We've been asked to bid on a regional education authority's tender for robot arm kits for its technical schools, and the kit needs a gripper: a two-finger parallel claw driven by one standard hobby servo. Plan on 2,400 a year. Pupils will pick up wooden blocks, cartons and printed parts, all dry, from a sheet of card up to 70 mm thick, with the jaw faces staying parallel. It has to hold 0.5 kg for a whole lesson, pointing down or held level, and go from open to shut in half a second. They will also jam it on things, so a stalled servo mustn't bend anything at any opening. Indoor use, 10 to 40 °C.

It has to use the arm's own servo, so that one spare fits every joint: 40.4 x 20 x 37 mm, 60 g, mounting holes at 49.5 x 10, 25-tooth spline, 180° of travel, 375°/s, 2 N m stalled and 0.66 N m all day. The rail gives 6.8 V and 3 A through a three-way 2.54 mm plug. The wrist is a 25-tooth disc horn with M3 holes on a 14 mm circle. Our sensor bracket must sit above the claw, on three M3 screws in a row at 8 mm pitch. Keep it under 200 g with the servo and within 130 mm from wrist face to fingertips, or the arm droops. Shut, it has to reach into a 75 mm wide parts bin.

The tender asks that a teacher can change the servo with a screwdriver, without taking the jaws apart. We're a small sheet-metal shop: no moulds or press dies for this job, and one person puts them together.

## Design

**What the brief loads**

Two cases size the claw. Holding 0.5 kg means 4.9 N carried by friction on two faces, at the servo's steady 0.66 N m. Jamming means the full 2 N m at any opening, and the claw has to survive it without help from software.

**Why the jaws ride on parallelograms**

The simplest claw has fingers fixed to two geared arms. With arms and fingers of the length I need, a 70 mm block would tilt each face by about 25°, and the block slips out unless friction exceeds tan 25° = 0.47. Dry wood and card can't promise that.

Jaws on a straight rail stay parallel and would grip harder. But each slide needs about 24 mm of length to avoid jamming (2 x 0.3 friction x 40 mm overhang), plus 35 mm of travel. That makes 118 mm across even when shut, against a 75 mm bin.

One moving jaw against a fixed one would save a linkage. But the middle of the load would then shift 35 mm sideways between a card and a 70 mm block, and pupils would have to aim the arm afresh for each thickness.

So each finger hangs on an arm and a parallel link, and the two arms are geared 1:1. The servo turns the right arm directly.

**Arm length against grip**

Each jaw presses with T / (2 x arm x cos angle). With 42.5 mm arms the steady grip is 660 / 85 = 7.8 N when shut, rising as the claw opens. Using up the length limit with 57 mm arms would leave 5.8 N. A stop ends the opening at 65°, where the 42.5 mm arms leave 73 mm between the jaws' pads.

The link pivots sit 7.65 mm inward of the arm pivots and 19.25 mm ahead of them. The jaws meet before an arm's eye reaches its link; 1.1 mm is left with the pads flat together. The links are 0.15 mm shorter than the arms, so the idle jaws toe in by 0.4 to 1.0° and the tips meet first. Gripping takes up pivot play and turns the faces toward parallel.

**One folded frame around the servo**

The bracket is a single piece of 2 mm 5052-H32: base plate, rear wall for the wrist and a return flange for the sensor bracket. It is laser cut and bent twice, with an inside radius equal to the thickness. The three bush seats are reamed in one jig, because their spacing sets the linkage.

The servo lies upside down over the plate, so it adds no length. Four 12 mm standoffs bring its horn into a 22 mm window, flush with the plate's underside. Two 3 mm spacers then drop the arm 0.6 mm clear of the standoff screws' heads, which it sweeps under. The flange is narrower than the wall, so a driver reaches all four servo screws straight past it.

The right rear standoff's screw also clamps the opening stop under the plate: a 6 mm steel spacer, which a spur on the drive arm meets at 65°. At stall it takes 2000 / 15.5 = 129 N. If the strip of plate beside the window took all the bending, it would see 129 x 5 / 4.77 = 135 MPa, and 5052 yields at 193. Without the stop the arms could open to 80°, where one jaw jammed alone would take 2000 / (42.5 x cos 80°) = 271 N and bend its face.

**Teeth that take the whole stall**

Arms and links are 2 mm 6061-T6, laser cut with reamed holes; the arms' teeth are milled. The teeth are module 1.6, 15 to the full circle. If the left jaw jams alone, a single tooth carries 2000 / 12.25 = 163 N, or 163 / (2 x 1.6 x 0.289) = 176 MPa. 6061-T6 yields at 276; 5052 at 193 would leave little. The travel uses 2.6 tooth pitches, and a seven-tooth sector keeps a tooth beyond the mesh at both ends.

**Pivots at the widest jam**

A block jammed between the jaws presses on them hardest at the 65° stop: 2000 / (85 x cos 65°) = 56 N on each. One jaw jammed alone takes the whole torque, and twice the loads below. The link holds the finger upright with 56 x 39.75 / 20.7 = 107 N there, and with 2000 / 85 x 39.75 / 8.3 = 113 N when the claw is nearly shut. Its eye has 4.7 mm² of metal beside the pin, so 24 MPa.

The finger pins span the finger's whole depth with arm or link in the middle. A 3.97 mm shoulder sees 113 x 29.15 / 4 / 6.14 = 134 MPa, easy for class 10.9. A plain M3 thread, 2.39 mm at the core, would see about 610 MPa, and with one jaw jammed alone about 1,230 MPa, and bend. Hence shoulder screws, with stock nylon sleeves centring arm and link.

The idler arm and the links turn on brass bushes clamped to the bracket. The drive arm's only bearing is the servo's.

**Fingers without a mould**

Each finger is a U of 1.5 mm 5052-H32: two cheeks and a 19.5 x 24.65 mm gripping face. Its pivot holes are reamed in line after bending. A second bent piece closes the back and tip, held by four nylon push rivets. Both pieces are symmetric, so turned over they make the other finger, and the shop keeps one set of drawings.

Dry wood on bare metal can fall to a friction of 0.2, and the grip needs 0.32. So each face carries a 1 mm rubber pad, 19 mm cut from a 20 mm self-adhesive strip.

One jaw jammed alone takes up to 2000 / (42.5 x cos 65°) = 111 N. On the middle of its face that gives 111 x 29.15 / 4 / 7.3 = 111 MPa, below the 193 of 5052. Without the stop it would pass 193 beyond about 76°.

**Bought parts and lead**

Servo, horn, spacers, standoffs, sleeves, rivets, rubber strip, screws and nuts are stock. The claw has no electronics but the servo's own. The servo's lead bows round behind its case to a plug at the bracket's open left side. That run takes about 60 mm of a usual 250 mm lead, so the spare length has to be folded up and held by a hook-and-loop tie that opens by hand. Neither is in the model yet. Stall draws 2.6 A of the 3 A rail.

**Building it, and changing the servo**

Bushes, standoffs, stop, idler arm and links go on first. The drive arm is centred on its horn with a pin, screwed up and put in mesh. Each empty finger, its pad stuck on, goes over arm and link; then come sleeves, screw and nut, one pivot at a time. The lock nuts are backed off from touching: a tenth of a turn on the bracket, half a turn on the fingers, because nylon swells with damp.

The claw is bolted to the wrist before the servo goes in. Five screws hold the servo: four in the ears and one through the arm's 6 mm bore. It must lift 3.3 mm off its horn and has 4.3 mm under the flange. Nuts there would block it, so the flange's three M3 holes are tapped. The sensor bracket's screws are 2 mm longer than that bracket is thick, and end flush below. It floats 0.3 mm each way until tightened, which lets the fitter set the tooth backlash.

**Check against the brief**

- Hold 0.5 kg all lesson: not assured. By calculation, with the load centred between the pads, it takes friction above 0.32 shut, and less when open. Pivot friction may raise that to about 0.35. The rubber pads are to be tested on each material, and have to give 0.7, twice the need. Oily parts will slip, and smooth ones still may. The controller must also hold the servo to 0.66 N m.
- Card to 70 mm: met, 0 to 73 mm between the pads. The arm's controller is set to halt the servo 2° short of the stop, so as not to stall on it, which leaves 72 mm.
- Faces parallel under grip: not by pivot play alone, which gives back 5 x 0.03 / 2 = 0.075 of the links' 0.15 mm. Nearly shut, 0.5° is left for the rubber to take up: to be tested, with longer links if it can't.
- Half a second: met unloaded, 62° / 375 = 0.17 s.
- Stall without bending at any opening: not assured at the fingertip. With the load on the middle of a face, stop, teeth, links, pins and faces hold by calculation, even with one jaw jammed alone. At the fingertip, if only half the face's length carried the 111 N, it would see 222 MPa and could bend beyond about 61°: to be tested, after a change to 2 mm finger sheet, which gives 222 x (1.5 / 2)² = 125 MPa and needs longer shoulder screws and rivets. The link then pulls with 111 x 49.5 / 20.7 = 266 N, which puts an estimated 100 MPa in the bracket under its bush. That and the servo's bearing are to be tested too.
- Length: met, 115 of 130 mm at its longest, shut.
- Shut width: met for the claw itself, 57 of 75 mm. The harness's own connector has the other 18 mm; if it needs more, the plug must move inward.
- Mass: met. The pieces add up to about 176 of 200 g with the servo.
- Servo, wrist, sensor bracket and supply: met, with holes at 49.5 x 10 and a 25-tooth horn, M3 holes on a 14 mm circle, three M3 at 8 mm pitch, and 2.6 of 3 A.
- Servo change: five screws, and the jaws stay together, but a screwdriver alone won't do. The sensor bracket stays on, since its flush screws leave 4.3 mm for the 3.3 mm lift, as long as it is no wider than the 41.5 mm flange and leaves the driver's way free. The drive arm hangs loose meanwhile, and the backlash must be set again on 0.1 mm strips, which the kit has to include.
- 10 to 40 °C: to be tested, for the sleeves' growth.
- No moulds or dies: met, by laser, bending, milling and turning. 2,400 a year by one person: not shown until a build is timed.

The trade-offs, not all of them settled:

- The servo hides the wrist screws, so it comes out before the claw does.
- With a block jammed, the servo's bearing takes up to about 55 N, 9.4 mm outside its collar, most when the claw is nearly shut. On the opening stop it takes 129 N. If the right jaw jams alone at its fingertip, it takes up to about 270 N. If the test shows that to be too much, the drive arm needs a bearing of its own.
- 0.2 mm of backlash lets the left jaw move 0.2 / 12.25 x 42.5 = 0.7 mm.
- The fingertips rock about 1 mm out of plane, by estimate.
- The 2 mm arms are weak sideways. With the claw shut, 15 N across a fingertip would put 15 x 82 / 5.33 = 231 MPa in an arm if its link took no share. A stalled wrist servo could press 2000 / 37 = 54 N on an open one, so the arms must be thicker or guided.
- Cutting the power may drop the load, and the arm, on the same servos, may sink with it. The kit's instructions must tell pupils to keep hands and feet out from under a raised load. Whether that is enough is still to be asked of the buyer.

The pads' grip and a stall at the fingertip are still to be tested. Both, and the other tests and changes named above, hold up the claw's release.

design.py (build123d, millimetres) builds the pieces and their assembly, and ends with product, the parts list, where each made piece names the folder of its shop programs. Its other words: bodies: what moves as one, the first standing still; joins: how the copies of a body hold; joints: a tree, each at 0 in the pose drawn; stops: copies that meet at the end of a range; loops: pins that close a linkage; couples: gears, screws, belts and cables; cables: drawn only; order: each copy with the way it comes from, and how far; show: about six seconds of the product at work; stands: false if it is held, hung or bolted down; mounted: what a wall, door or bench holds; part_of: the larger machine; carries: the load of its use; yearly: how many are made in a year; spec: the ratings, loads, sizes and flows of such a product; drives: what moves each axis; tools: tool points with their payload.

FILE: design.py
"""Two-finger parallel claw for a hobby robot arm, worked by one standard servo.

Claw coordinates: X across the jaws, Y from the fingertips to the wrist, Z out of the base plate
toward the servo; the origin lies between the gear axes, on the servo side of the plate.
"""
import math

from build123d import *


# Linkage: arm, link, bracket and finger make a parallelogram on each side
GEAR_CENTRES = 24.5
LINK_CENTRES = 9.2
LINK_DROP = 19.25  # link pivots ahead of the arm pivots
CRANK = 42.5  # arms, hole to hole
LINK_SHORT = 0.15
LINK_L = CRANK - LINK_SHORT
POSE = 26  # both arms, outward from straight ahead
SHUT, WIDEST = 3.18, 65  # the pads' tips meet; the drive arm meets its stop, with 73 between the pads
GEAR_X = GEAR_CENTRES / 2
LINK_X = LINK_CENTRES / 2
LINK_INSET = GEAR_X - LINK_X

# Sheet, holes and fits
PLATE_T = 2  # bracket, arms and links
FINGER_T = 1.5
BEND_RATIO = 1  # inside bend radius over thickness, the least that 5052-H32 takes
M3, M4 = 3, 4
M3_PITCH, M4_PITCH = 0.5, 0.7
M3_HOLE = 3.2
EYE_BORE, PIVOT_PLAY = 4, 0.03  # all pivot holes are reamed, and the play comes off pins, pilots and journals
END_PLAY = 0.05  # no pivot's lock nut is drawn tight: on the bracket it is run up until it touches, and backed off a tenth of a turn
SLEEVE_PLAY = 0.25  # on the fingers it is backed off half a turn, since the nylon sleeves grow with damp and warmth
LEAD_IN, LEAD_IN_ANGLE = 0.3, 90  # at reamed and tapped holes
BLEND_R, BROKEN_EDGE = 1, 0.2

# Standard servo, 20 kg cm, metal gears, 25-tooth spline: it stands on the standoffs and is the drive arm's only bearing
SERVO_L, SERVO_W, SERVO_CORNER_R = 40.4, 20, 1
SERVO_UP, SERVO_DOWN = 10, 26.7  # case above and below the ears' underside
SERVO_AXIS = 10.1  # output from the nearer end
SERVO_EARS_L, SERVO_EAR_T, SERVO_EAR_R, SERVO_EAR_HOLE = 54.5, 2.5, 1.6, 4.4
SERVO_HOLES_X, SERVO_HOLES_Y = 49.5, 10
SERVO_COLLAR_D, SERVO_COLLAR_H = 13, 1.6
SERVO_COVER_D, SERVO_COVER_X = 10, -8
SERVO_SEAMS, SERVO_SEAM = (4.9, -17.5), 0.25
SERVO_NECK, SERVO_NECK_PLAY = 2, 0.2  # the output inside the collar
SERVO_THREAD_L = 4.8
SERVO_LEAD_Z, SERVO_OUTLET = 4 - SERVO_DOWN, (3, 4.5, 1.9)
SERVO_MID = SERVO_AXIS - SERVO_L / 2
SPLINE_D, SPLINE_ROOT_D, SPLINE_H, SPLINE_TEETH = 5.9, 5.4, 3.8, 25
WIRE_D = 1.3
PLUG_L, PLUG_W, PLUG_T, PLUG_KEY, PLUG_PITCH, PLUG_SOCKET, PLUG_SOCKET_L = 14, 7.9, 2.7, 0.7, 2.54, 1, 6

# The servo's own split eyelets cling in its ears; they bear on the standoffs, and limit how far the screws squeeze the ears
EYELET_BORE, EYELET_SLIT, EYELET_FLANGE_D, EYELET_FLANGE_T, EAR_SQUEEZE = 3.6, 0.3, 6.5, 0.5, 0.1
EYELET_L = EYELET_FLANGE_T + SERVO_EAR_T - EAR_SQUEEZE

# The lead runs behind the servo, its plug at the bracket's open left side
LEAD_BOW_R, LEAD_STRAIGHT, PLUG_GAP = 7, 0.5, 0.3

# Stock 25T disc horn; two stock spacers under it keep the drive arm clear of the standoffs' screws
HORN_D, HORN_T, HORN_HUB_D, HORN_CHAMFER = 20, 2.5, 9, 0.3
HORN_WEB, HORN_SOCKET_L, HORN_SPLINE_PLAY = 1.6, 3.3, 0.05
HORN_PCD, HORN_HOLES = 14, 4
HORN_SPACER_D, HORN_SPACER_L = 6, 3

# Bracket
BRACKET_W = 56.5
BRACKET_X = GEAR_X + SERVO_MID  # the plate is centred on the servo
FRONT_Y, REAR_Y, TOP_Z = -24, 23, 48  # outside faces
NOSE_W, CORNER_Y, CORNER_R = 29, -11.5, 5
WINDOW_D = 22
WRIST_Z, WRIST_BORE, WRIST_PCD, WRIST_HOLES = 21, 8, 14, 8  # mates with a 25T disc horn: M3 on PCD 14
FLANGE_W, FLANGE_L = 41.5, 29
FLANGE_PITCH, FLANGE_HOLES, FLANGE_EDGE = 8, 3, 5  # tapped M3, since nuts would be in the servo's way
PLATE_BEND = (BEND_RATIO + 1) * PLATE_T  # outside radius
BASE_END = REAR_Y - PLATE_BEND
WALL_FLAT = TOP_Z + PLATE_T - 2 * PLATE_BEND
FLANGE_FLAT = FLANGE_L - PLATE_BEND
STANDOFF_L, STANDOFF_AF, STANDOFF_CHAMFER = 12, 4.7, 0.35
STANDOFFS = [(BRACKET_X + i * SERVO_HOLES_X / 2, j * SERVO_HOLES_Y / 2) for i in (-1, 1) for j in (-1, 1)]

# Toothed arms and links
ARM_W, ARM_EYE_D, HUB_D = 8, 10, 20
MODULE, TEETH, PRESSURE_ANGLE, TIP_D = 1.6, 15, 20, 27.4  # teeth of the full circle
SECTOR_TEETH, BACKLASH = 7, 0.2
TIP_R, ROOT_R = 0.35, 0.6
TOOTH_PITCH = 360 / TEETH
DRIVE_FIRST_TOOTH = 59  # from the line of the horn screws
IDLER_FIRST_TOOTH = DRIVE_FIRST_TOOTH + TOOTH_PITCH / 2  # so that the jaws meet on the centre line
HUB_BORE = 6

# Opening stop: a stock spacer under the right rear standoff, met at WIDEST by a square spur between the drive arm and its hub
STOP_D, STOP_L = 6, 6
SPUR, SPUR_START, SPUR_TURN = 10, 8, -46.2  # side, distance from the axis, angle from the line of the horn screws
LINK_W, LINK_EYE_D = 4.5, 6.4

# Spacers, screws and nuts
SLEEVE_D, SLEEVE_BORE, SLEEVE_L = 6.35, 4.2, 12.7  # stock spacer, No. 8 x 1/2 inch
WASHER_D, WASHER_BORE, WASHER_T = 12, 4.3, 1  # ISO 7093, the idler's lower thrust face
M3_HEAD = (5.6, 2.4, 1.1)  # ISO 7045: diameter, height, height of the rim
M4_HEAD = (7, 2.6, 1.2)  # JIS B 1111
M3_NUT = (5.5, 2.4, 4)  # ISO 10511: across flats, height of the hexagon, whole height
M4_NUT = (7, 3.2, 5)
LINK_SCREW_L = 12
SHOULDER_L, SHOULDER_THREAD_L = 30, 6  # the finger screws' shoulder runs in both cheeks and the eye, and ends short of the nut
SHOULDER_FIT, PIN_D = "e9", EYE_BORE - PIVOT_PLAY  # ISO 286 class of the plated shoulder, which turns in anodised H7 holes
SCREW_CROWN, SCREW_SHOULDER = 0.29, 0.3  # of the head's diameter
SCREW_POINT, SCREW_RECESS = 0.12, 0.25  # of the thread's diameter
HEX_CORNERS, HEX_CHAMFER, NUT_COLLAR, NUT_CRIMP, NUT_RING, NUT_LIP = 0.59, 0.08, 0.47, 0.1, 0.35, 0.06  # of the width across flats
IDLER_SCREW_L, CENTRE_SCREW_L, SERVO_SCREW_L, SHORT_SCREW_L = 14, 5, 8, 6

# The servo's stack sets the plane of arms and links
SERVO_Z = STANDOFF_L + EYELET_FLANGE_T + SERVO_EAR_T
HORN_Z = SERVO_Z - SERVO_UP - SERVO_COLLAR_H - SPLINE_H - HORN_WEB
ARM_TOP = HORN_Z - HORN_SPACER_L
ARM_BOTTOM = ARM_TOP - PLATE_T
ARM_MID = ARM_TOP - PLATE_T / 2

# Bushes of the three fixed pivots: a pilot in the bracket, a collar that the screw draws against it, and a journal, tapped right through
COLLAR_L = -PLATE_T - ARM_TOP
LINK_COLLAR_D = 7.5
IDLER_COLLAR_AF, IDLER_COLLAR_CHAMFER, IDLER_SEAT = 12, 0.5, 5
PILOT_L, JOURNAL_L = PLATE_T - 0.2, PLATE_T - 0.1  # both end inside their sheet
BUSH_SEATS = [(-GEAR_X, 0, IDLER_SEAT), (-LINK_X, -LINK_DROP, EYE_BORE), (LINK_X, -LINK_DROP, EYE_BORE)]

# Finger: origin on the arm's pivot, +X toward the gripping face
FINGER_L, KNEE_L, KNEE_ANGLE = 49.5, 30, 25
FINGER_INSIDE = 2 * SLEEVE_L + PLATE_T + SLEEVE_PLAY  # at the pivots the cheeks are springy, and follow sleeves and nut through the bends' scatter
FINGER_D = FINGER_INSIDE + 2 * FINGER_T
FINGER_HEAD_R, HEEL_R, LUG_D = 5, 2, 6.4
NECK_X, THROAT_X, THROAT_R = 4, 8.5, 0.5  # the cheek's inner edge, at the pivot and at the knee
JAW_X = 12.75  # the jaws meet before an arm's eye can reach its link
FINGER_BEND = (BEND_RATIO + 1) * FINGER_T  # outside radius
CHEEK_END = JAW_X - FINGER_BEND
JAW_L = FINGER_L - KNEE_L
JAW_FLAT = FINGER_D - 2 * FINGER_BEND
PAD_L, PAD_W, PAD_T = 19, 20, 1  # rubber, stuck on the gripping face
SLANT_L = JAW_L / math.cos(math.radians(KNEE_ANGLE))
HEEL_X = JAW_L * math.tan(math.radians(KNEE_ANGLE)) - FINGER_HEAD_R
RIVET_INSET, RIVET_DROP = 5, 10.2
TAB_HOLE, CHEEK_HOLE = 3.1, 3.4  # the rivets grip the tabs; the cheeks' holes take up the bends' scatter
KNEE = Location((-FINGER_HEAD_R, -KNEE_L), KNEE_ANGLE)
RIVETS = [(RIVET_INSET - FINGER_HEAD_R, -RIVET_DROP), tuple((KNEE * Pos(RIVET_INSET, -SLANT_L / 2)).position)[:2]]
FINGER_PIVOTS = [(0, 0), (LINK_INSET, -LINK_DROP)]

# Finger back: lies between the cheeks, flush with their edges
BACK_PLAY, TIP_GAP = 0.3, 0.4
BACK_W = FINGER_INSIDE - 2 * BACK_PLAY
BACK_START, BACK_CORNER_R, TIP_CORNER_R = 1, 2, 1.5
NOTCH_W, NOTCH_L = 9, 3.7  # clears the arm's eye
TRIANGLE_R, TRIANGLE_DROP = 4.5, 15
TAB_W, TAB_L, TAB_CORNER_R = 10, 8.5, 3  # length and corners
RELIEF_W, RELIEF_L = 1.5, FINGER_BEND + FINGER_T / 2  # reaches past the bend
HEEL_ANGLE = 90 - KNEE_ANGLE
KNEE_SETBACK = FINGER_BEND * math.tan(math.radians(KNEE_ANGLE / 2))
HEEL_SETBACK = FINGER_BEND * math.tan(math.radians(HEEL_ANGLE / 2))
BACK_FLAT = KNEE_L - BACK_START - KNEE_SETBACK
SLANT_FLAT = SLANT_L - KNEE_SETBACK - HEEL_SETBACK
TIP_FLAT = JAW_X - FINGER_T - TIP_GAP - HEEL_X - HEEL_SETBACK
BACK_TAB, SLANT_TAB = RIVET_DROP - BACK_START, SLANT_L / 2 - KNEE_SETBACK  # along their panels
TAB_ROOT = BACK_W / 2 - FINGER_BEND

# Nylon push rivet, as set
RIVET_D, RIVET_HEAD_D, RIVET_FLANGE_T, RIVET_CAP_D, RIVET_HEAD_H = 3, 6.3, 0.6, 5.6, 1.5
RIVET_BARB_D, RIVET_TAIL_L, RIVET_TIP_D, RIVET_SLIT = 3.8, 2.2, 2.4, 0.8
RIVET_GRIP = 2 * FINGER_T + BACK_PLAY

FROM_START = (Align.MIN, Align.CENTER)
STANDING = (Align.CENTER, Align.CENTER, Align.MIN)
OVER = Rot(0, 180, 0)


# Bends. An edge is a plane on the sheet's outer face: origin in the middle of the line where
# the bend starts, x out of the panel, z into the metal.
def edge_of(panel, x, y=0, turn=0):
    return Plane(panel.location * Location((x, y), turn))


def bend_section(edge, width, t):
    with BuildSketch(Plane(edge.origin, x_dir=edge.y_dir, z_dir=edge.x_dir)) as section:
        Rectangle(width, t, align=(Align.CENTER, Align.MIN))
    return section.sketch


def bend_axis(edge, t):
    return Axis(edge.origin + edge.z_dir * (BEND_RATIO + 1) * t, -edge.y_dir)


def past_bend(edge, t, angle):
    radius = (BEND_RATIO + 1) * t
    return Plane(edge.location * Pos(0, 0, radius) * Rot(0, -angle, 0) * Pos(0, 0, -radius))


def polar(radius, degrees):
    return radius * math.cos(math.radians(degrees)), radius * math.sin(math.radians(degrees))


def base_panel():
    left, right = BRACKET_X - BRACKET_W / 2, BRACKET_X + BRACKET_W / 2
    with BuildSketch() as panel:
        Polygon((left, BASE_END), (left, CORNER_Y), (-NOSE_W / 2, FRONT_Y), (NOSE_W / 2, FRONT_Y),
                (right, CORNER_Y), (right, BASE_END), align=None)
        fillet(panel.vertices().filter_by(lambda v: v.Y < 0), CORNER_R)
        with Locations((GEAR_X, 0)):
            Circle(WINDOW_D / 2, mode=Mode.SUBTRACT)
        with Locations(*STANDOFFS):
            Circle(M3_HOLE / 2, mode=Mode.SUBTRACT)
    return panel.sketch


def wall_panel():
    with BuildSketch() as panel:
        Rectangle(WALL_FLAT, BRACKET_W, align=FROM_START)  # the shoulders end where the bend starts
        fillet(panel.vertices().group_by(Axis.X)[-1], CORNER_R)
        with Locations((WRIST_Z + PLATE_T - PLATE_BEND, BRACKET_X)):  # on the jaws' centre line
            Circle(WRIST_BORE / 2, mode=Mode.SUBTRACT)
            with PolarLocations(WRIST_PCD / 2, WRIST_HOLES):
                Circle(M3_HOLE / 2, mode=Mode.SUBTRACT)
    return panel.sketch


def flange_panel():
    with BuildSketch() as panel:
        Rectangle(FLANGE_FLAT, FLANGE_W, align=FROM_START)
        fillet(panel.vertices().group_by(Axis.X)[-1], CORNER_R)
        with Locations((FLANGE_FLAT - FLANGE_EDGE, BRACKET_X)):
            with GridLocations(0, FLANGE_PITCH, 1, FLANGE_HOLES):
                Circle(M3 / 2, mode=Mode.SUBTRACT)
    return panel.sketch


def make_bracket():
    base = Plane.XY.offset(-PLATE_T)
    foot = edge_of(base, BRACKET_X, BASE_END, 90)
    wall = past_bend(foot, PLATE_T, 90)
    crest = edge_of(wall, WALL_FLAT)
    with BuildPart() as bracket:
        extrude(base * base_panel(), PLATE_T)
        revolve(bend_section(foot, BRACKET_W, PLATE_T), bend_axis(foot, PLATE_T), 90)
        extrude(wall * wall_panel(), PLATE_T)
        revolve(bend_section(crest, FLANGE_W, PLATE_T), bend_axis(crest, PLATE_T), 90)
        extrude(past_bend(crest, PLATE_T, 90) * flange_panel(), PLATE_T)
        for x, y, d in BUSH_SEATS:
            with Locations(Pos(x, y, -PLATE_T) * OVER):
                CounterSinkHole(d / 2, d / 2 + LEAD_IN, PLATE_T, LEAD_IN_ANGLE)
    return bracket.part


def tooth_sketch():
    """One involute tooth on +X, thick enough to leave BACKLASH at GEAR_CENTRES."""
    base_r = MODULE * TEETH / 2 * math.cos(math.radians(PRESSURE_ANGLE))

    def involute(radius):
        return math.sqrt((radius / base_r) ** 2 - 1) - math.acos(base_r / radius)

    def half_angle(radius):
        return TOOTH_PITCH / 4 + math.degrees(involute(GEAR_X) - involute(radius) - BACKLASH / 2 / GEAR_CENTRES)

    foot = polar(HUB_D / 2 - MODULE, half_angle(base_r))
    flank = [polar(radius, half_angle(radius)) for radius in (base_r, GEAR_X, TIP_D / 2)]
    with BuildSketch() as tooth:
        with BuildLine():
            Polyline((foot[0], 0), foot, flank[0])
            ThreePointArc(*flank)
            Line(flank[-1], (flank[-1][0], 0))
            mirror(about=Plane.XZ)
        make_face()
        fillet(tooth.vertices().group_by(Axis.X)[-1], TIP_R)
    return tooth.sketch


def arm_sketch(tooth, first_tooth, spur=False):
    """Hub on the origin, eye on -Y, teeth on the -X side."""
    with BuildSketch() as arm:
        Circle(HUB_D / 2)
        with PolarLocations(0, SECTOR_TEETH, first_tooth, SECTOR_TEETH * TOOTH_PITCH):
            add(tooth)
        Rectangle(ARM_W, CRANK, align=(Align.CENTER, Align.MAX))
        with Locations((0, -CRANK)):
            Circle(ARM_EYE_D / 2)
        if spur:
            with Locations(Rot(0, 0, SPUR_TURN) * Pos(SPUR_START, -STOP_D / 2)):
                RectangleRounded(SPUR, SPUR, BLEND_R, align=(Align.MIN, Align.MAX))
        fillet(arm.vertices().filter_by(lambda v: math.isclose(math.hypot(v.X, v.Y), HUB_D / 2, abs_tol=1e-4)
                                        and v.X < HUB_D / 2 - ROOT_R), ROOT_R)
        fillet(arm.vertices().filter_by(lambda v: -CRANK < v.Y < ARM_EYE_D / 2 - CRANK), BLEND_R)
    return arm.sketch


def make_drive_arm():
    with BuildPart() as arm:
        extrude(arm_sketch(tooth_sketch(), DRIVE_FIRST_TOOTH, spur=True), PLATE_T)
        with Locations((0, 0, PLATE_T)):
            CounterSinkHole(HUB_BORE / 2, HUB_BORE / 2 + LEAD_IN, counter_sink_angle=LEAD_IN_ANGLE)
        with PolarLocations(HORN_PCD / 2, 2):
            Hole(M3_HOLE / 2)
        with Locations((0, -CRANK, PLATE_T)):
            CounterSinkHole(EYE_BORE / 2, EYE_BORE / 2 + LEAD_IN, counter_sink_angle=LEAD_IN_ANGLE)
    return arm.part


def make_idler_arm():
    """It is fitted turned over, so bush and screw enter at z = 0."""
    with BuildPart() as arm:
        extrude(arm_sketch(tooth_sketch(), IDLER_FIRST_TOOTH), PLATE_T)
        with Locations(OVER):
            CounterSinkHole(HUB_BORE / 2, HUB_BORE / 2 + LEAD_IN, counter_sink_angle=LEAD_IN_ANGLE)
        with Locations(Pos(0, -CRANK) * OVER):
            CounterSinkHole(EYE_BORE / 2, EYE_BORE / 2 + LEAD_IN, counter_sink_angle=LEAD_IN_ANGLE)
    return arm.part


def link_sketch():
    with BuildSketch() as link:
        Rectangle(LINK_W, LINK_L, align=(Align.CENTER, Align.MAX))
        with Locations((0, 0), (0, -LINK_L)):
            Circle(LINK_EYE_D / 2)
        fillet(link.vertices().filter_by(lambda v: math.isclose(abs(v.X), LINK_W / 2)), BLEND_R)
    return link.sketch


def make_link():
    with BuildPart() as link:
        extrude(link_sketch(), PLATE_T)
        with Locations((0, 0, PLATE_T), (0, -LINK_L, PLATE_T)):
            CounterSinkHole(EYE_BORE / 2, EYE_BORE / 2 + LEAD_IN, counter_sink_angle=LEAD_IN_ANGLE)
    return link.part


def cheek_panel():
    knee, heel, throat = (-FINGER_HEAD_R, -KNEE_L), (HEEL_X, -FINGER_L), (THROAT_X, -KNEE_L)
    with BuildSketch() as panel:
        Polygon((-FINGER_HEAD_R, 0), knee, heel, (CHEEK_END, -FINGER_L), (CHEEK_END, -KNEE_L), throat, (NECK_X, 0), align=None)
        for corner, radius in ((knee, FINGER_BEND), (heel, HEEL_R), (throat, THROAT_R)):
            fillet(panel.vertices().sort_by_distance(corner)[0], radius)
        Circle(FINGER_HEAD_R)
        with Locations(FINGER_PIVOTS[1]):
            Circle(LUG_D / 2)
        fillet(panel.vertices().filter_by(lambda v: NECK_X < v.X < THROAT_X and THROAT_R - KNEE_L < v.Y < 0), BLEND_R)
        with Locations(*RIVETS):
            Circle(CHEEK_HOLE / 2, mode=Mode.SUBTRACT)
    return panel.sketch


def jaw_panel(length=JAW_FLAT):
    with BuildSketch() as panel:
        Rectangle(length, JAW_L, align=FROM_START)
    return panel.sketch


def make_finger():
    """Both cheeks and the gripping face, one U; turned over, it is the other finger."""
    cheek = Plane.XY.offset(-FINGER_D / 2)
    edge = edge_of(cheek, CHEEK_END, -KNEE_L - JAW_L / 2)
    with BuildPart() as finger:
        extrude(cheek * cheek_panel(), FINGER_T)
        revolve(bend_section(edge, JAW_L, FINGER_T), bend_axis(edge, FINGER_T), 90)
        extrude(past_bend(edge, FINGER_T, 90) * jaw_panel(JAW_FLAT / 2), FINGER_T)
        with Locations(*[cheek.location * Pos(x, y) * OVER for x, y in FINGER_PIVOTS]):
            CounterSinkHole(EYE_BORE / 2, EYE_BORE / 2 + LEAD_IN, FINGER_T, LEAD_IN_ANGLE)
        mirror(about=Plane.XY)
    return finger.part


def make_pad():
    """Its sticky side lies on x = 0."""
    with BuildPart() as pad:
        Box(PAD_T, PAD_L, PAD_W, align=(*FROM_START, Align.CENTER))
    return pad.part


def tab_cutouts(at):
    """What a panel of the finger back gives up for a pair of tabs and their relief slots."""
    with BuildSketch() as cutouts:
        with Locations((at, BACK_W / 2)):
            Rectangle(TAB_W + RELIEF_W, 2 * FINGER_BEND)
            with GridLocations(TAB_W + RELIEF_W, 0, 2, 1):
                SlotOverall(2 * RELIEF_L, RELIEF_W, rotation=90)
        mirror(about=Plane.XZ)
    return cutouts.sketch


def back_panel():
    cutouts = tab_cutouts(BACK_TAB)
    with BuildSketch() as panel:
        Rectangle(BACK_FLAT, BACK_W, align=FROM_START)
        fillet(panel.vertices().group_by(Axis.X)[0], BACK_CORNER_R)
        Rectangle(NOTCH_L, NOTCH_W, align=FROM_START, mode=Mode.SUBTRACT)
        fillet(panel.vertices().filter_by(lambda v: math.isclose(abs(v.Y), NOTCH_W / 2)), BLEND_R)
        with Locations((TRIANGLE_DROP - BACK_START, 0)):
            RegularPolygon(TRIANGLE_R, 3, mode=Mode.SUBTRACT)
        fillet(panel.face().inner_wires()[0].vertices(), BLEND_R)
        add(cutouts, mode=Mode.SUBTRACT)
    return panel.sketch


def slant_panel():
    cutouts = tab_cutouts(SLANT_TAB)
    with BuildSketch() as panel:
        Rectangle(SLANT_FLAT, BACK_W, align=FROM_START)
        add(cutouts, mode=Mode.SUBTRACT)
    return panel.sketch


def tip_panel():
    with BuildSketch() as panel:
        Rectangle(TIP_FLAT, BACK_W, align=FROM_START)
        fillet(panel.vertices().group_by(Axis.X)[-1], TIP_CORNER_R)
    return panel.sketch


def tab_panel():
    with BuildSketch() as panel:
        Rectangle(TAB_L - FINGER_BEND, TAB_W, align=FROM_START)
        fillet(panel.vertices().group_by(Axis.X)[-1], TAB_CORNER_R)
    return panel.sketch


def make_finger_back():
    back = Plane((-FINGER_HEAD_R, -BACK_START, 0), x_dir=(0, -1, 0), z_dir=(1, 0, 0))
    knee = edge_of(back, BACK_FLAT)
    slant = past_bend(knee, FINGER_T, KNEE_ANGLE)
    heel = edge_of(slant, SLANT_FLAT)
    roots = [edge_of(panel, at, side * TAB_ROOT, side * 90) for panel, at in ((back, BACK_TAB), (slant, SLANT_TAB)) for side in (1, -1)]
    with BuildPart() as cover:
        extrude(back * back_panel(), FINGER_T)
        revolve(bend_section(knee, BACK_W, FINGER_T), bend_axis(knee, FINGER_T), KNEE_ANGLE)
        extrude(slant * slant_panel(), FINGER_T)
        revolve(bend_section(heel, BACK_W, FINGER_T), bend_axis(heel, FINGER_T), HEEL_ANGLE)
        extrude(past_bend(heel, FINGER_T, HEEL_ANGLE) * tip_panel(), FINGER_T)
        for root in roots:
            revolve(bend_section(root, TAB_W, FINGER_T), bend_axis(root, FINGER_T), 90)
            extrude(past_bend(root, FINGER_T, 90) * tab_panel(), FINGER_T)
        with Locations(*RIVETS):
            Hole(TAB_HOLE / 2)
    return cover.part


def spline_points(play=0):
    """The servo's 25T serration."""
    return [polar(((SPLINE_ROOT_D if k % 2 else SPLINE_D) + play) / 2, k * 180 / SPLINE_TEETH) for k in range(2 * SPLINE_TEETH)]


def make_horn():
    """The disc's outer face lies on z = 0; the socket takes a 25T, 5.9 mm servo spline."""
    top = HORN_WEB + HORN_SOCKET_L
    with BuildPart() as horn:
        Cylinder(HORN_D / 2, HORN_T, align=STANDING)
        chamfer(horn.edges().filter_by(GeomType.CIRCLE), HORN_CHAMFER)
        Cylinder(HORN_HUB_D / 2, top, align=STANDING)
        with BuildSketch(Plane.XY.offset(HORN_WEB)):
            Polygon(*spline_points(HORN_SPLINE_PLAY), align=None)
        extrude(amount=HORN_SOCKET_L, mode=Mode.SUBTRACT)
        with Locations((0, 0, top)):
            CounterSinkHole(M3_HOLE / 2, SPLINE_ROOT_D / 2 + HORN_CHAMFER, counter_sink_angle=LEAD_IN_ANGLE)
        with PolarLocations(HORN_PCD / 2, HORN_HOLES):
            Hole(M3 / 2)
    return horn.part


def make_servo_case():
    """The ears' underside lies on z = 0, the output's axis on z."""
    with BuildPart() as case:
        with BuildSketch(Plane.XY.offset(-SERVO_DOWN)):
            with Locations((SERVO_MID, 0)):
                RectangleRounded(SERVO_L, SERVO_W, SERVO_CORNER_R)
        extrude(amount=SERVO_DOWN + SERVO_UP)
        with BuildSketch(*[Plane.XY.offset(z) for z in SERVO_SEAMS]):  # between lid, middle and floor
            with Locations((SERVO_MID, 0)):
                Rectangle(SERVO_L, SERVO_W)
                RectangleRounded(SERVO_L - 2 * SERVO_SEAM, SERVO_W - 2 * SERVO_SEAM, SERVO_CORNER_R, mode=Mode.SUBTRACT)
        extrude(amount=SERVO_SEAM, mode=Mode.SUBTRACT)
        with BuildSketch():
            with Locations((SERVO_MID, 0)):
                RectangleRounded(SERVO_EARS_L, SERVO_W, SERVO_EAR_R)
                with GridLocations(SERVO_HOLES_X, SERVO_HOLES_Y, 2, 2):
                    Circle(SERVO_EAR_HOLE / 2, mode=Mode.SUBTRACT)
        extrude(amount=SERVO_EAR_T)
        with BuildSketch(Plane.XY.offset(SERVO_UP)):
            Circle(SERVO_COLLAR_D / 2)
            with Locations((SERVO_COVER_X, 0)):
                Circle(SERVO_COVER_D / 2)
        extrude(amount=SERVO_COLLAR_H)
        with Locations((0, 0, SERVO_UP + SERVO_COLLAR_H)):
            Hole(SPLINE_D / 2 + SERVO_NECK_PLAY, SERVO_NECK)
        with Locations((SERVO_AXIS, 0, SERVO_LEAD_Z)):
            Box(*SERVO_OUTLET, mode=Mode.SUBTRACT)
    return case.part


def make_servo_output():
    collar = SERVO_UP + SERVO_COLLAR_H
    with BuildPart() as output:
        with Locations((0, 0, collar - SERVO_NECK)):
            Cylinder(SPLINE_D / 2, SERVO_NECK, align=STANDING)
        with BuildSketch(Plane.XY.offset(collar)):
            Polygon(*spline_points(), align=None)
        extrude(amount=SPLINE_H)
        with Locations((0, 0, collar + SPLINE_H)):
            Hole(M3 / 2, SERVO_THREAD_L)
    return output.part


def make_servo_plug():
    """Three-way JR plug, keyed by two bevels; the wires come in at z = 0."""
    with BuildPart() as plug:
        Box(PLUG_W, PLUG_T, PLUG_L, align=STANDING)
        chamfer(plug.edges().filter_by(Axis.Z).group_by(Axis.Y)[-1], PLUG_KEY)
        with BuildSketch(Plane.XY.offset(PLUG_L)):
            with GridLocations(PLUG_PITCH, 0, 3, 1):
                Rectangle(PLUG_SOCKET, PLUG_SOCKET)
        extrude(amount=-PLUG_SOCKET_L, mode=Mode.SUBTRACT)
    return plug.part


def make_eyelet():
    with BuildPart() as eyelet:
        Cylinder(EYELET_FLANGE_D / 2, EYELET_FLANGE_T, align=STANDING)
        Cylinder(SERVO_EAR_HOLE / 2, EYELET_L, align=STANDING)
        chamfer(eyelet.edges().sort_by(Axis.Z)[-1], BROKEN_EDGE)
        Hole(EYELET_BORE / 2)
        Box(EYELET_FLANGE_D, EYELET_SLIT, EYELET_L, align=(*FROM_START, Align.MIN), mode=Mode.SUBTRACT)
    return eyelet.part


def hexagon_bar(across_flats, length, edge):
    """A hexagon whose corners are turned off at both ends."""
    with BuildPart() as bar:
        Cylinder(HEX_CORNERS * across_flats, length, align=STANDING)
        chamfer(bar.edges().filter_by(GeomType.CIRCLE), edge)
        with BuildSketch():
            RegularPolygon(across_flats / 2, 6, major_radius=False)
        extrude(amount=length, mode=Mode.INTERSECT)
    return bar.part


def pivot_bush(collar, seat, bore, screw):
    """The collar lies against the bracket at z = 0; the pilot fits a seat, the journal a bore."""
    with BuildPart() as bush:
        add(collar)
        with Locations(OVER):
            Cylinder((seat - PIVOT_PLAY) / 2, PILOT_L, align=STANDING)
        with Locations((0, 0, COLLAR_L)):
            Cylinder((bore - PIVOT_PLAY) / 2, JOURNAL_L, align=STANDING)
        ends = bush.edges().sort_by(Axis.Z)
        chamfer([ends[0], ends[-1]], BROKEN_EDGE)
        Hole(screw / 2)
    return bush.part


def make_idler_bush():
    """A socket spanner drives it from below; the hexagon is the idler's upper thrust face."""
    return pivot_bush(hexagon_bar(IDLER_COLLAR_AF, COLLAR_L, IDLER_COLLAR_CHAMFER), IDLER_SEAT, HUB_BORE, M4)


def make_link_bush():
    return pivot_bush(make_spacer(LINK_COLLAR_D, M3, COLLAR_L, BROKEN_EDGE), EYE_BORE, EYE_BORE, M3)


def make_standoff():
    bar = hexagon_bar(STANDOFF_AF, STANDOFF_L, STANDOFF_CHAMFER)
    with BuildPart() as standoff:
        add(bar)
        with Locations((0, 0, STANDOFF_L), OVER):
            CounterSinkHole(M3 / 2, M3 / 2 + BROKEN_EDGE, counter_sink_angle=LEAD_IN_ANGLE)
    return standoff.part


def make_lock_nut(d, across_flats, hexagon_h, height):
    bar = hexagon_bar(across_flats, hexagon_h, HEX_CHAMFER * across_flats)
    with BuildPart() as nut:
        add(bar)
        Cylinder(NUT_COLLAR * across_flats, height, align=STANDING)
        fillet(nut.edges().sort_by(Axis.Z)[-1], NUT_CRIMP * across_flats)
        with Locations((0, 0, height)):  # the nylon ring lies under the crimped lip
            CounterBoreHole(d / 2, NUT_RING * across_flats, NUT_LIP * across_flats)
    return nut.part


def make_screw(d, length, head_d, head_h, rim_h):
    """Pan head with a cross recess."""
    crown, tip = SCREW_CROWN * head_d, SCREW_POINT * d
    with BuildPart() as screw:
        with BuildSketch(Plane.XZ):
            with BuildLine():
                Polyline((crown, head_h), (0, head_h), (0, -length), (d / 2 - tip, -length), (d / 2, tip - length),
                         (d / 2, 0), (head_d / 2, 0), (head_d / 2, rim_h))
                RadiusArc((head_d / 2, rim_h), (crown, head_h), -SCREW_SHOULDER * head_d)
            make_face()
        revolve(axis=Axis.Z)
        with BuildSketch(Plane.XZ, Plane.YZ):
            Polygon((-crown, head_h), (-crown / 3, head_h / 4), (crown / 3, head_h / 4), (crown, head_h), align=None)
        extrude(amount=SCREW_RECESS * d / 2, both=True, mode=Mode.SUBTRACT)
    return screw.part


def make_spacer(d, bore, length, edge=0):
    with BuildPart() as spacer:
        Cylinder(d / 2, length, align=STANDING)
        if edge:
            chamfer(spacer.edges().filter_by(GeomType.CIRCLE), edge)
        Hole(bore / 2)
    return spacer.part


def make_finger_screw():
    """Its plain shoulder is the pivot's pin."""
    plain = make_screw(M3, SHOULDER_L + SHOULDER_THREAD_L, *M3_HEAD)
    with BuildPart() as screw:
        with Locations(OVER):
            Cylinder(PIN_D / 2, SHOULDER_L, align=STANDING)
        chamfer(screw.edges().sort_by(Axis.Z)[0], BROKEN_EDGE)
        add(plain)
    return screw.part


def make_push_rivet():
    """The head bears on z = 0; the split legs stand spread behind the tab."""
    end = -RIVET_GRIP - RIVET_TAIL_L
    with BuildPart() as rivet:
        with BuildSketch(Plane.XZ):
            with BuildLine():
                Polyline((0, RIVET_HEAD_H), (0, end), (RIVET_TIP_D / 2, end), (RIVET_BARB_D / 2, -RIVET_GRIP), (RIVET_D / 2, -RIVET_GRIP),
                         (RIVET_D / 2, 0), (RIVET_HEAD_D / 2, 0), (RIVET_HEAD_D / 2, RIVET_FLANGE_T), (RIVET_CAP_D / 2, RIVET_FLANGE_T))
                TangentArc((0, RIVET_HEAD_H), (RIVET_CAP_D / 2, RIVET_FLANGE_T), tangent=(1, 0))
            make_face()
        revolve(axis=Axis.Z)
        with BuildSketch():
            Rectangle(RIVET_BARB_D + RIVET_SLIT, RIVET_SLIT)
            Rectangle(RIVET_SLIT, RIVET_BARB_D + RIVET_SLIT)
        extrude(amount=end, mode=Mode.SUBTRACT)
    return rivet.part


# Places. Side 1 is the right, driven one, side -1 the left.
SIDES = (1, -1)
SWING_Y, SWING_X = polar(CRANK, POSE)
CLAW = Location((0, 0, SWING_Y + FINGER_L), (90, 0, 0))  # the claw hangs from the wrist, fingers down
LEAD_Z = SERVO_Z - SERVO_LEAD_Z
PLUG_X, PLUG_Y = BRACKET_X - BRACKET_W / 2 + PLUG_L, (SERVO_W + PLUG_T) / 2 + PLUG_GAP


def at(x, y, z, turn=0):
    return CLAW * Location((x, y, z), turn)


def point(x, y, z=ARM_MID):
    return list(at(x, y, z).position)


def way(x, y, z):
    """A direction of the claw, in the product's frame."""
    return [x, -z, y]


def link_lever(angle):
    """How far a link lies from its arm, with the arm at this angle."""
    cos, sin = polar(1, angle)
    return LINK_INSET * cos + LINK_DROP * sin


def finger_place(side):
    toe_in = math.degrees(LINK_SHORT / link_lever(POSE))
    return Location((side * (GEAR_X + SWING_X), -SWING_Y, ARM_MID), -side * toe_in) * Rot(0, 90 + 90 * side, 0)


def finger_pivot(side, k):
    return tuple((finger_place(side) * Pos(*FINGER_PIVOTS[k])).position)[:2]

PIVOTS = [finger_pivot(side, k) for side in SIDES for k in (0, 1)]
LINK_POSE = math.degrees(math.asin((finger_pivot(1, 1)[0] - LINK_X) / LINK_L))

if __name__ == "__main__":
    link, finger, finger_back = make_link(), make_finger(), make_finger_back()
    standoff, eyelet, rivet, pad = make_standoff(), make_eyelet(), make_push_rivet(), make_pad()
    short_screw, servo_screw, link_screw, centre_screw = (
        make_screw(M3, length, *M3_HEAD) for length in (SHORT_SCREW_L, SERVO_SCREW_L, LINK_SCREW_L, CENTRE_SCREW_L))
    link_bush, finger_screw, lock_nut = make_link_bush(), make_finger_screw(), make_lock_nut(M3, *M3_NUT)
    sleeve = make_spacer(SLEEVE_D, SLEEVE_BORE, SLEEVE_L, LEAD_IN)
    horn_spacer = make_spacer(HORN_SPACER_D, M3_HOLE, HORN_SPACER_L, BROKEN_EDGE)
    drive_hub = at(GEAR_X, 0, ARM_BOTTOM, POSE)
    assembly = Compound(children=[
        CLAW * make_bracket(),  # Bracket-1
        *[at(x, y, 0) * standoff for x, y in STANDOFFS],  # Standoff
        *[at(x, y, -PLATE_T) * OVER * short_screw for x, y in STANDOFFS[:3]],  # Standoff screw
        at(*STANDOFFS[3], -PLATE_T) * OVER * make_spacer(STOP_D, M3_HOLE, STOP_L, BROKEN_EDGE),  # Stop spacer-1
        at(*STANDOFFS[3], -PLATE_T - STOP_L) * OVER * link_screw,  # Stop screw-1
        *[at(x, y, STANDOFF_L) * eyelet for x, y in STANDOFFS],  # Servo eyelet
        at(GEAR_X, 0, SERVO_Z) * Rot(180, 0, 0) * make_servo_case(),  # Servo case-1
        at(GEAR_X, 0, SERVO_Z, POSE) * Rot(180, 0, 0) * make_servo_output(),  # Servo output-1
        *[at(x, y, SERVO_Z) * servo_screw for x, y in STANDOFFS],  # Servo screw
        at(PLUG_X, PLUG_Y, LEAD_Z) * Rot(0, -90, 0) * make_servo_plug(),  # Servo plug-1
        at(GEAR_X, 0, HORN_Z, POSE) * make_horn(),  # Horn-1
        *[drive_hub * Pos(side * HORN_PCD / 2, 0, PLATE_T) * horn_spacer for side in SIDES],  # Horn spacer
        drive_hub * make_drive_arm(),  # Drive arm-1
        *[drive_hub * Pos(side * HORN_PCD / 2, 0) * OVER * servo_screw for side in SIDES],  # Horn screw
        at(GEAR_X, 0, HORN_Z, POSE) * OVER * centre_screw,  # Centre screw-1
        at(-GEAR_X, 0, ARM_TOP, -POSE) * OVER * make_idler_arm(),  # Idler arm-1
        at(-GEAR_X, 0, 0) * make_screw(M4, IDLER_SCREW_L, *M4_HEAD),  # Idler screw-1
        at(-GEAR_X, 0, -PLATE_T) * OVER * make_idler_bush(),  # Idler bush-1
        at(-GEAR_X, 0, ARM_BOTTOM - END_PLAY) * OVER * make_spacer(WASHER_D, WASHER_BORE, WASHER_T),  # Idler washer-1
        at(-GEAR_X, 0, ARM_BOTTOM - END_PLAY - WASHER_T) * OVER * make_lock_nut(M4, *M4_NUT),  # Idler nut-1
        *[at(side * LINK_X, -LINK_DROP, ARM_BOTTOM, side * LINK_POSE) * link for side in SIDES],  # Link
        *[at(side * LINK_X, -LINK_DROP, 0) * link_screw for side in SIDES],  # Link screw
        *[at(side * LINK_X, -LINK_DROP, -PLATE_T) * OVER * link_bush for side in SIDES],  # Link bush
        *[at(side * LINK_X, -LINK_DROP, ARM_BOTTOM - END_PLAY) * OVER * lock_nut for side in SIDES],  # Link nut
        *[CLAW * finger_place(side) * Pos(JAW_X, -KNEE_L - JAW_L / 2) * pad for side in SIDES],  # Pad
        *[CLAW * finger_place(side) * finger for side in SIDES],  # Finger
        *[CLAW * finger_place(side) * finger_back for side in SIDES],  # Finger back
        *[CLAW * finger_place(side) * Pos(x, y) * Rot(0, 90 + 90 * side * face, 0) * Pos(0, 0, FINGER_D / 2) * rivet
          for side in SIDES for face in (1, -1) for x, y in RIVETS],  # Push rivet
        *[at(x, y, ARM_MID + z) * sleeve for x, y in PIVOTS for z in (FINGER_INSIDE / 2 - SLEEVE_L, -FINGER_INSIDE / 2)],  # Sleeve
        *[at(x, y, ARM_MID + FINGER_D / 2) * finger_screw for x, y in PIVOTS],  # Finger screw
        *[at(x, y, ARM_MID - FINGER_D / 2) * OVER * lock_nut for x, y in PIVOTS],  # Finger nut
    ])


def copies(name, *numbers):
    return [f"{name}-{n}" for n in numbers]


def made(folder, material, finish="#2c2c30 anodised", **more):
    return {"folder": folder, "material": material, "finish": finish, **more}


def bright(name, **more):
    return {"bought": name, "material": "steel", "finish": "nickel", **more}


def thread(male, d, pitch, start, end):
    return {"male": male, "d": d, "pitch": pitch, "from": start, "to": end}


def hinge(name, on, moves, sense, x, y, further=0):
    """Sense 1 turns with the drive arm, -1 against it; the shorter links swing a little further."""
    return {"name": name, "type": "hinge", "on": on, "moves": moves, "at": point(x, y), "axis": UP,
            "range": sorted([sense * (SHUT - POSE - further), sense * (WIDEST - POSE + further)])}


def finger_body(n):
    return [f"Finger-{n}", f"Pad-{n}", f"Finger back-{n}", *copies("Push rivet", *range(4 * n - 3, 4 * n + 1)), *copies("Sleeve", *range(4 * n - 3, 4 * n + 1)),
            *(copy for name in ("Finger screw", "Finger nut") for copy in copies(name, 2 * n - 1, 2 * n))]


def pivot_steps(k, side):
    """One sleeve stands on the lower cheek, one on the eye; the screw's narrow end finds their bores and its greased shoulder lines them up."""
    return [
        *({"put": [sleeve], "from": way(-side, 0, 0), "travel": 12} for sleeve in copies("Sleeve", 2 * k, 2 * k - 1)),
        {"put": [f"Finger screw-{k}"], "from": UP, "travel": 45},
        {"put": [f"Finger nut-{k}"], "from": DOWN, "travel": 12},
    ]


def finger_steps(n, side):
    """The empty finger goes over arm and link into the nest; one pivot is closed before the next is begun."""
    outward, first = way(side, 0, 0), 4 * n - 3
    return [
        {"group": f"finger {n}", "steps": [
            {"put": [f"Finger-{n}"]},
            {"put": [f"Pad-{n}"], "from": way(-side, 0, 0), "travel": 12},
            {"put": [f"Finger back-{n}"], "from": outward, "travel": 25},
            {"put": copies("Push rivet", first, first + 1), "from": UP, "travel": 10},
            {"put": copies("Push rivet", first + 2, first + 3), "from": DOWN, "travel": 10}]},
        {"put": [f"@finger {n}"], "from": outward, "travel": 40},
        *pivot_steps(2 * n, side),
        *pivot_steps(2 * n - 1, side),
    ]


def lead_wire(k, colour):
    """From the servo's outlet, in a slack bow with a quarter twist, behind the case to the plug: 60 mm of its 250"""
    outlet_x, z = GEAR_X + SERVO_AXIS, LEAD_Z + k * WIRE_D
    bow_x = outlet_x + LEAD_STRAIGHT
    return {"d": WIRE_D, "finish": f"{colour} plastic", "through": [
        ["frame", point(outlet_x - SERVO_OUTLET[0] / 2, k * WIRE_D, LEAD_Z), way(1, 0, 0)],
        ["frame", point(bow_x, k * WIRE_D, LEAD_Z), way(1, 0, 0)],
        ["frame", point(bow_x + LEAD_BOW_R, LEAD_BOW_R, z), way(0, 1, 0)],
        ["frame", point(bow_x, 2 * LEAD_BOW_R, z), way(-1, 0, 0)],
        ["frame", point(PLUG_X, PLUG_Y, LEAD_Z + k * PLUG_PITCH), way(-1, 0, 0)]]}


def jaw_point(side):
    return list((CLAW * finger_place(side) * Pos(JAW_X, -KNEE_L - JAW_L / 2)).position)


def stall_grip(angle):
    """Newtons on each jaw, before the pivots' friction."""
    return 1000 * STALL_NM / (2 * CRANK * math.cos(math.radians(angle)))


def link_load(n, side):
    along, across = polar(1, LINK_POSE)
    return {"on": f"Link-{n}", "newtons": stall_grip(WIDEST) * (KNEE_L + JAW_L / 2) / link_lever(WIDEST),
            "way": way(side * across, -along, 0), "at": point(*finger_pivot(side, 1))}


UP, DOWN = way(0, 0, 1), way(0, 0, -1)
BENT_ALLOY, FLAT_ALLOY, BRASS = "aluminium 5052-H32", "aluminium 6061-T6", "brass C360"
SERVO = "hobby servo standard 60 g, digital, 180 deg, 2 N m"
STALL_NM, STEADY_NM, SERVO_SPEED, SERVO_VOLTS, STALL_AMPS = 2.0, 0.66, 375, 6.8, 2.6
LINK_FURTHER = 0.3  # degrees
PAYLOAD_KG, LEAST_GRIP_N = 0.5, 5
PAYLOAD_N = 9.81 * PAYLOAD_KG
FOUR = (1, 2, 3, 4)

product = {
    "name": "Two-finger parallel servo claw",
    "yearly": 2400,
    "pieces": {
        "Bracket": made("bracket", BENT_ALLOY,
                        threads=[thread(False, M3, M3_PITCH, [x, REAR_Y - FLANGE_L + FLANGE_EDGE, TOP_Z],
                                        [x, REAR_Y - FLANGE_L + FLANGE_EDGE, TOP_Z - PLATE_T])
                                 for x in (-FLANGE_PITCH, 0, FLANGE_PITCH)]),
        "Drive arm": made("drive_arm", FLAT_ALLOY),
        "Idler arm": made("idler_arm", FLAT_ALLOY),
        "Link": made("link", FLAT_ALLOY),
        "Finger": made("finger", BENT_ALLOY),
        "Finger back": made("finger_back", BENT_ALLOY),
        "Idler bush": made("idler_bush", BRASS, "brass", threads=[thread(False, M4, M4_PITCH, [0, 0, -PILOT_L], [0, 0, COLLAR_L + JOURNAL_L])]),
        "Link bush": made("link_bush", BRASS, "nickel", threads=[thread(False, M3, M3_PITCH, [0, 0, -PILOT_L], [0, 0, COLLAR_L + JOURNAL_L])]),
        "Servo case": {"bought": SERVO, "material": "pa6, glass-filled", "finish": "black plastic", "grams": 58.8},
        "Servo output": {"bought": SERVO, "material": "brass", "finish": "brass", "grams": 1.2,
                         "threads": [thread(False, M3, M3_PITCH, [0, 0, SERVO_UP + SERVO_COLLAR_H + SPLINE_H],
                                            [0, 0, SERVO_UP + SERVO_COLLAR_H + SPLINE_H - SERVO_THREAD_L])]},
        "Servo plug": {"bought": "JR servo plug, 3-way, 2.54 mm pitch, keyed, 3 A", "material": "PA6", "finish": "black plastic", "grams": 0.5},
        "Servo eyelet": {"bought": "split mounting eyelet for M3, 3.6 x 4.4, flange 6.5, brass", "material": "brass", "finish": "brass", "grams": 0.2},
        "Horn": {"bought": "servo disc horn 25T, 20 mm, 4 x M3 on PCD 14, aluminium", "material": "aluminium", "finish": "plain aluminium", "grams": 2.1,
                 "threads": [thread(False, M3, M3_PITCH, [*xy, 0], [*xy, HORN_T])
                             for xy in (polar(HORN_PCD / 2, k * 360 / HORN_HOLES) for k in range(HORN_HOLES))]},
        "Horn spacer": {"bought": "aluminium round spacer M3 x 3, plain, outside 6", "material": "aluminium", "finish": "plain aluminium", "grams": 0.16},
        "Standoff": {"bought": "hexagon standoff M3 x 12, female-female, 4.7 across flats, brass", "material": "brass", "finish": "brass", "grams": 1.4,
                     "threads": [thread(False, M3, M3_PITCH, [0, 0, z], [0, 0, STANDOFF_L / 2]) for z in (0, STANDOFF_L)]},
        "Standoff screw": bright(f"ISO7045 M3x{SHORT_SCREW_L}"),
        "Stop spacer": bright("steel round spacer M3 x 6, plain, outside 6", grams=0.95),
        "Stop screw": bright(f"ISO7045 M3x{LINK_SCREW_L}"),
        "Servo screw": bright(f"ISO7045 M3x{SERVO_SCREW_L}"),
        "Horn screw": bright(f"ISO7045 M3x{SERVO_SCREW_L}"),
        "Centre screw": bright(f"ISO7045 M3x{CENTRE_SCREW_L}"),
        "Link screw": bright(f"ISO7045 M3x{LINK_SCREW_L}"),
        "Finger screw": bright(f"pan head shoulder screw {EYE_BORE} x {SHOULDER_L}, M3, shoulder {SHOULDER_FIT}, cross recess, 10.9", grams=3.5,
                               threads=[thread(True, M3, M3_PITCH, [0, 0, -SHOULDER_L], [0, 0, -SHOULDER_L - SHOULDER_THREAD_L])]),
        "Idler screw": bright(f"pan head screw M4 x {IDLER_SCREW_L}, cross recess, serrated under the head", grams=1.8,
                              threads=[thread(True, M4, M4_PITCH, [0, 0, 0], [0, 0, -IDLER_SCREW_L])]),
        "Link nut": bright("ISO10511 M3"),
        "Finger nut": bright("ISO10511 M3"),
        "Idler nut": bright("ISO10511 M4"),
        "Idler washer": bright("large or penny washer ISO7093 M4, 12 x 1, zinc steel", finish="zinc steel", grams=0.8),
        "Sleeve": {"bought": "round spacer No. 8 x 1/2 inch, bore 4.2, outside 6.35, black nylon", "material": "nylon", "finish": "black plastic", "grams": 0.25},
        "Push rivet": {"bought": "nylon push rivet 3 x 5.5, head 6.3, black", "material": "nylon", "finish": "black plastic", "grams": 0.08},
        "Pad": {"bought": "self-adhesive solid rubber strip 20 x 1, black, cut to 19", "material": "rubber", "finish": "black plastic", "grams": 0.46},
    },
    "bodies": {
        "frame": ["Bracket-1"],
        "drive arm": ["Drive arm-1", "Horn-1", "Servo output-1", "Centre screw-1", *copies("Horn screw", 1, 2), *copies("Horn spacer", 1, 2)],
        "idler arm": ["Idler arm-1"],
        "right link": ["Link-1"],
        "left link": ["Link-2"],
        "right finger": finger_body(1),
        "left finger": finger_body(2),
    },
    "joins": [
        *[[f"Push rivet-{k}", f"{piece}-{(k + 3) // 4}", "snap"] for k in range(1, 9) for piece in ("Finger", "Finger back")],
        *[[f"Pad-{n}", f"Finger-{n}", "glue"] for n in (1, 2)],
        # Screws that stay in for good get a drop of medium thread locker; the five that hold the servo get none
        *[[f"Standoff screw-{k}", f"Standoff-{k}", "glue"] for k in (1, 2, 3)],
        ["Stop screw-1", "Standoff-4", "glue"],
        *[[screw, "Horn-1", "glue"] for screw in copies("Horn screw", 1, 2)],
    ],
    "joints": [
        hinge("grip", "frame", "drive arm", 1, GEAR_X, 0),
        hinge("idler", "frame", "idler arm", -1, -GEAR_X, 0),
        hinge("right link", "frame", "right link", 1, LINK_X, -LINK_DROP, LINK_FURTHER),
        hinge("left link", "frame", "left link", -1, -LINK_X, -LINK_DROP, LINK_FURTHER),
        hinge("right finger", "drive arm", "right finger", -1, *finger_pivot(1, 0)),
        hinge("left finger", "idler arm", "left finger", 1, *finger_pivot(-1, 0)),
    ],
    "loops": [
        {"between": ["right link", "right finger"], "at": point(*finger_pivot(1, 1)), "axis": UP},
        {"between": ["left link", "left finger"], "at": point(*finger_pivot(-1, 1)), "axis": UP},
    ],
    "couples": [{"follows": "idler", "drive": "grip", "ratio": -1, "between": ["Idler arm-1", "Drive arm-1"]}],
    # The tips meet first; to pinch, the servo is sent 2 degrees further, which takes up play and backlash.
    # Opening, the controller halts it 2 degrees short of the stop.
    "stops": [{"joint": "grip", "at": SHUT - POSE, "between": ["Pad-1", "Pad-2"]},
              {"joint": "grip", "at": WIDEST - POSE, "between": ["Drive arm-1", "Stop spacer-1"]}],
    "drives": [{"joint": "grip", "by": ["Servo case-1", "Servo output-1"], "rated": STEADY_NM, "peak": STALL_NM, "speed": SERVO_SPEED, "brake": False}],
    # At the rated torque each jaw presses with 7.8 N closed and 8.6 N as drawn: the pads hold the payload from a friction of 0.32 and 0.28.
    "tools": [{"on": "Finger-1", "at": jaw_point(1), "payload_kg": PAYLOAD_KG}],
    "carries": [{"on": copies("Finger", 1, 2), "newtons": PAYLOAD_N},
                {"on": copies("Finger", 1, 2), "newtons": PAYLOAD_N, "way": DOWN}],  # with the claw held level
    # One rail: 6.8 V, 3 A from the arm's servo supply, through the plug (3 A) and the red and brown wires (22 AWG); 2.6 A at stall.
    # The motor's bridge and the potentiometer are inside the servo; its 50 Hz pulse comes from the arm's controller on the orange wire.
    # The claw has no brake, sensor or stop button of its own: the arm's stop cuts the rail.
    "cables": [lead_wire(-1, "brown"), lead_wire(0, "red"), lead_wire(1, "orange")],
    "order": [
        {"put": ["Bracket-1"]},
        # The flange stands over the idler screw, and its head needs no driver: a gripper presses it down, its serrations bite,
        # and the free-running bush is driven from below (1.2 N m).
        {"put": ["Idler screw-1"], "path": [way(0, 0, 18), way(0, -40, 0)]},
        {"put": ["Idler bush-1", *copies("Link bush", 1, 2)], "from": DOWN, "travel": 16},
        {"put": copies("Link screw", 1, 2), "from": UP, "travel": 55},  # 0.9 N m
        {"put": copies("Standoff", *FOUR), "from": UP, "travel": 55},
        {"put": copies("Standoff screw", 1, 2, 3), "from": DOWN, "travel": 12},
        {"put": ["Stop spacer-1"], "from": DOWN, "travel": 12},
        {"put": ["Stop screw-1"], "from": DOWN, "travel": 18},  # 0.7 N m, so that the spacer can't rock at stall
        {"put": ["Idler arm-1", *copies("Link", 1, 2)], "from": DOWN, "travel": 14},
        {"put": ["Idler washer-1"], "from": DOWN, "travel": 12},
        {"put": ["Idler nut-1", *copies("Link nut", 1, 2)], "from": DOWN, "travel": 12},
        # A stepped pin through hub and horn centres them while their screws are tightened (0.7 N m).
        {"group": "drive arm", "steps": [
            {"put": ["Horn-1"]},
            {"put": copies("Horn spacer", 1, 2), "from": DOWN, "travel": 8},
            {"put": ["Drive arm-1"], "from": DOWN, "travel": 8},
            {"put": copies("Horn screw", 1, 2), "from": DOWN, "travel": 10}]},
        # The teeth are meshed with both arms at one angle; the frame then lies in a nest, whose pin holds the drive arm's hub.
        {"put": ["@drive arm"], "from": DOWN, "travel": 20},
        *finger_steps(1, 1),
        *finger_steps(2, -1),
        # The frame is now complete and its wrist holes lie open: it is bolted to an arm as it stands, with the arm's screws.
        # The servo comes last, and out again by five plain screws, with 1 mm to spare under the flange.
        {"group": "servo", "steps": [
            {"put": ["Servo case-1", "Servo output-1"]},
            {"put": copies("Servo eyelet", *FOUR), "from": DOWN, "travel": 20}]},
        {"put": ["@servo"], "path": [way(0, 0, HORN_SOCKET_L + 0.5), way(0, -22, 0), way(0, 0, 45)]},
        {"put": ["Centre screw-1"], "from": DOWN, "travel": 20},
        # The servo still floats 0.3 each way. Its screws are tightened (0.5 N m) with the jaws pressed flat together,
        # which squares the right finger, and with the teeth pressed onto a 0.1 strip on each flank, which sets the backlash.
        {"put": copies("Servo screw", *FOUR), "from": UP, "travel": 45},
        {"put": ["Servo plug-1"], "from": way(-1, 0, 0), "travel": 25},  # it comes crimped to the servo's lead
    ],
    "show": [
        {"move": {"grip": WIDEST - POSE}, "seconds": 1.2},
        {"move": {"grip": SHUT - POSE}, "seconds": 1.2},
        {"move": {"grip": SHUT - POSE}, "seconds": 0.6},
        {"move": {"grip": WIDEST - POSE}, "seconds": 1.8},
        {"move": {"grip": 0}, "seconds": 1.2},
    ],
    "stands": False,
    "mounted": ["Bracket-1"],
    "part_of": "hobby robot arm",
    "spec": {
        "grams": 176,
        "size": [72, 75, 111],
        "volts": SERVO_VOLTS,
        "watts": SERVO_VOLTS * STALL_AMPS,
        "work": [{"drive": "grip", "by": "motor", "out": "idler", "travel": WIDEST - SHUT, "newtons": 2 * LEAST_GRIP_N * CRANK, "rated": 1000 * STEADY_NM}],
        "loads": [*[{"on": f"Finger-{n}", "newtons": stall_grip(POSE), "way": way(side, 0, 0), "at": jaw_point(side)} for n, side in enumerate(SIDES, 1)],
                  *[link_load(n, side) for n, side in enumerate(SIDES, 1)],
                  {"joint": "grip", "newton_metres": STALL_NM}],
        "mates": [["Bracket-1", f"PCD {WRIST_PCD}"]],
    },
}
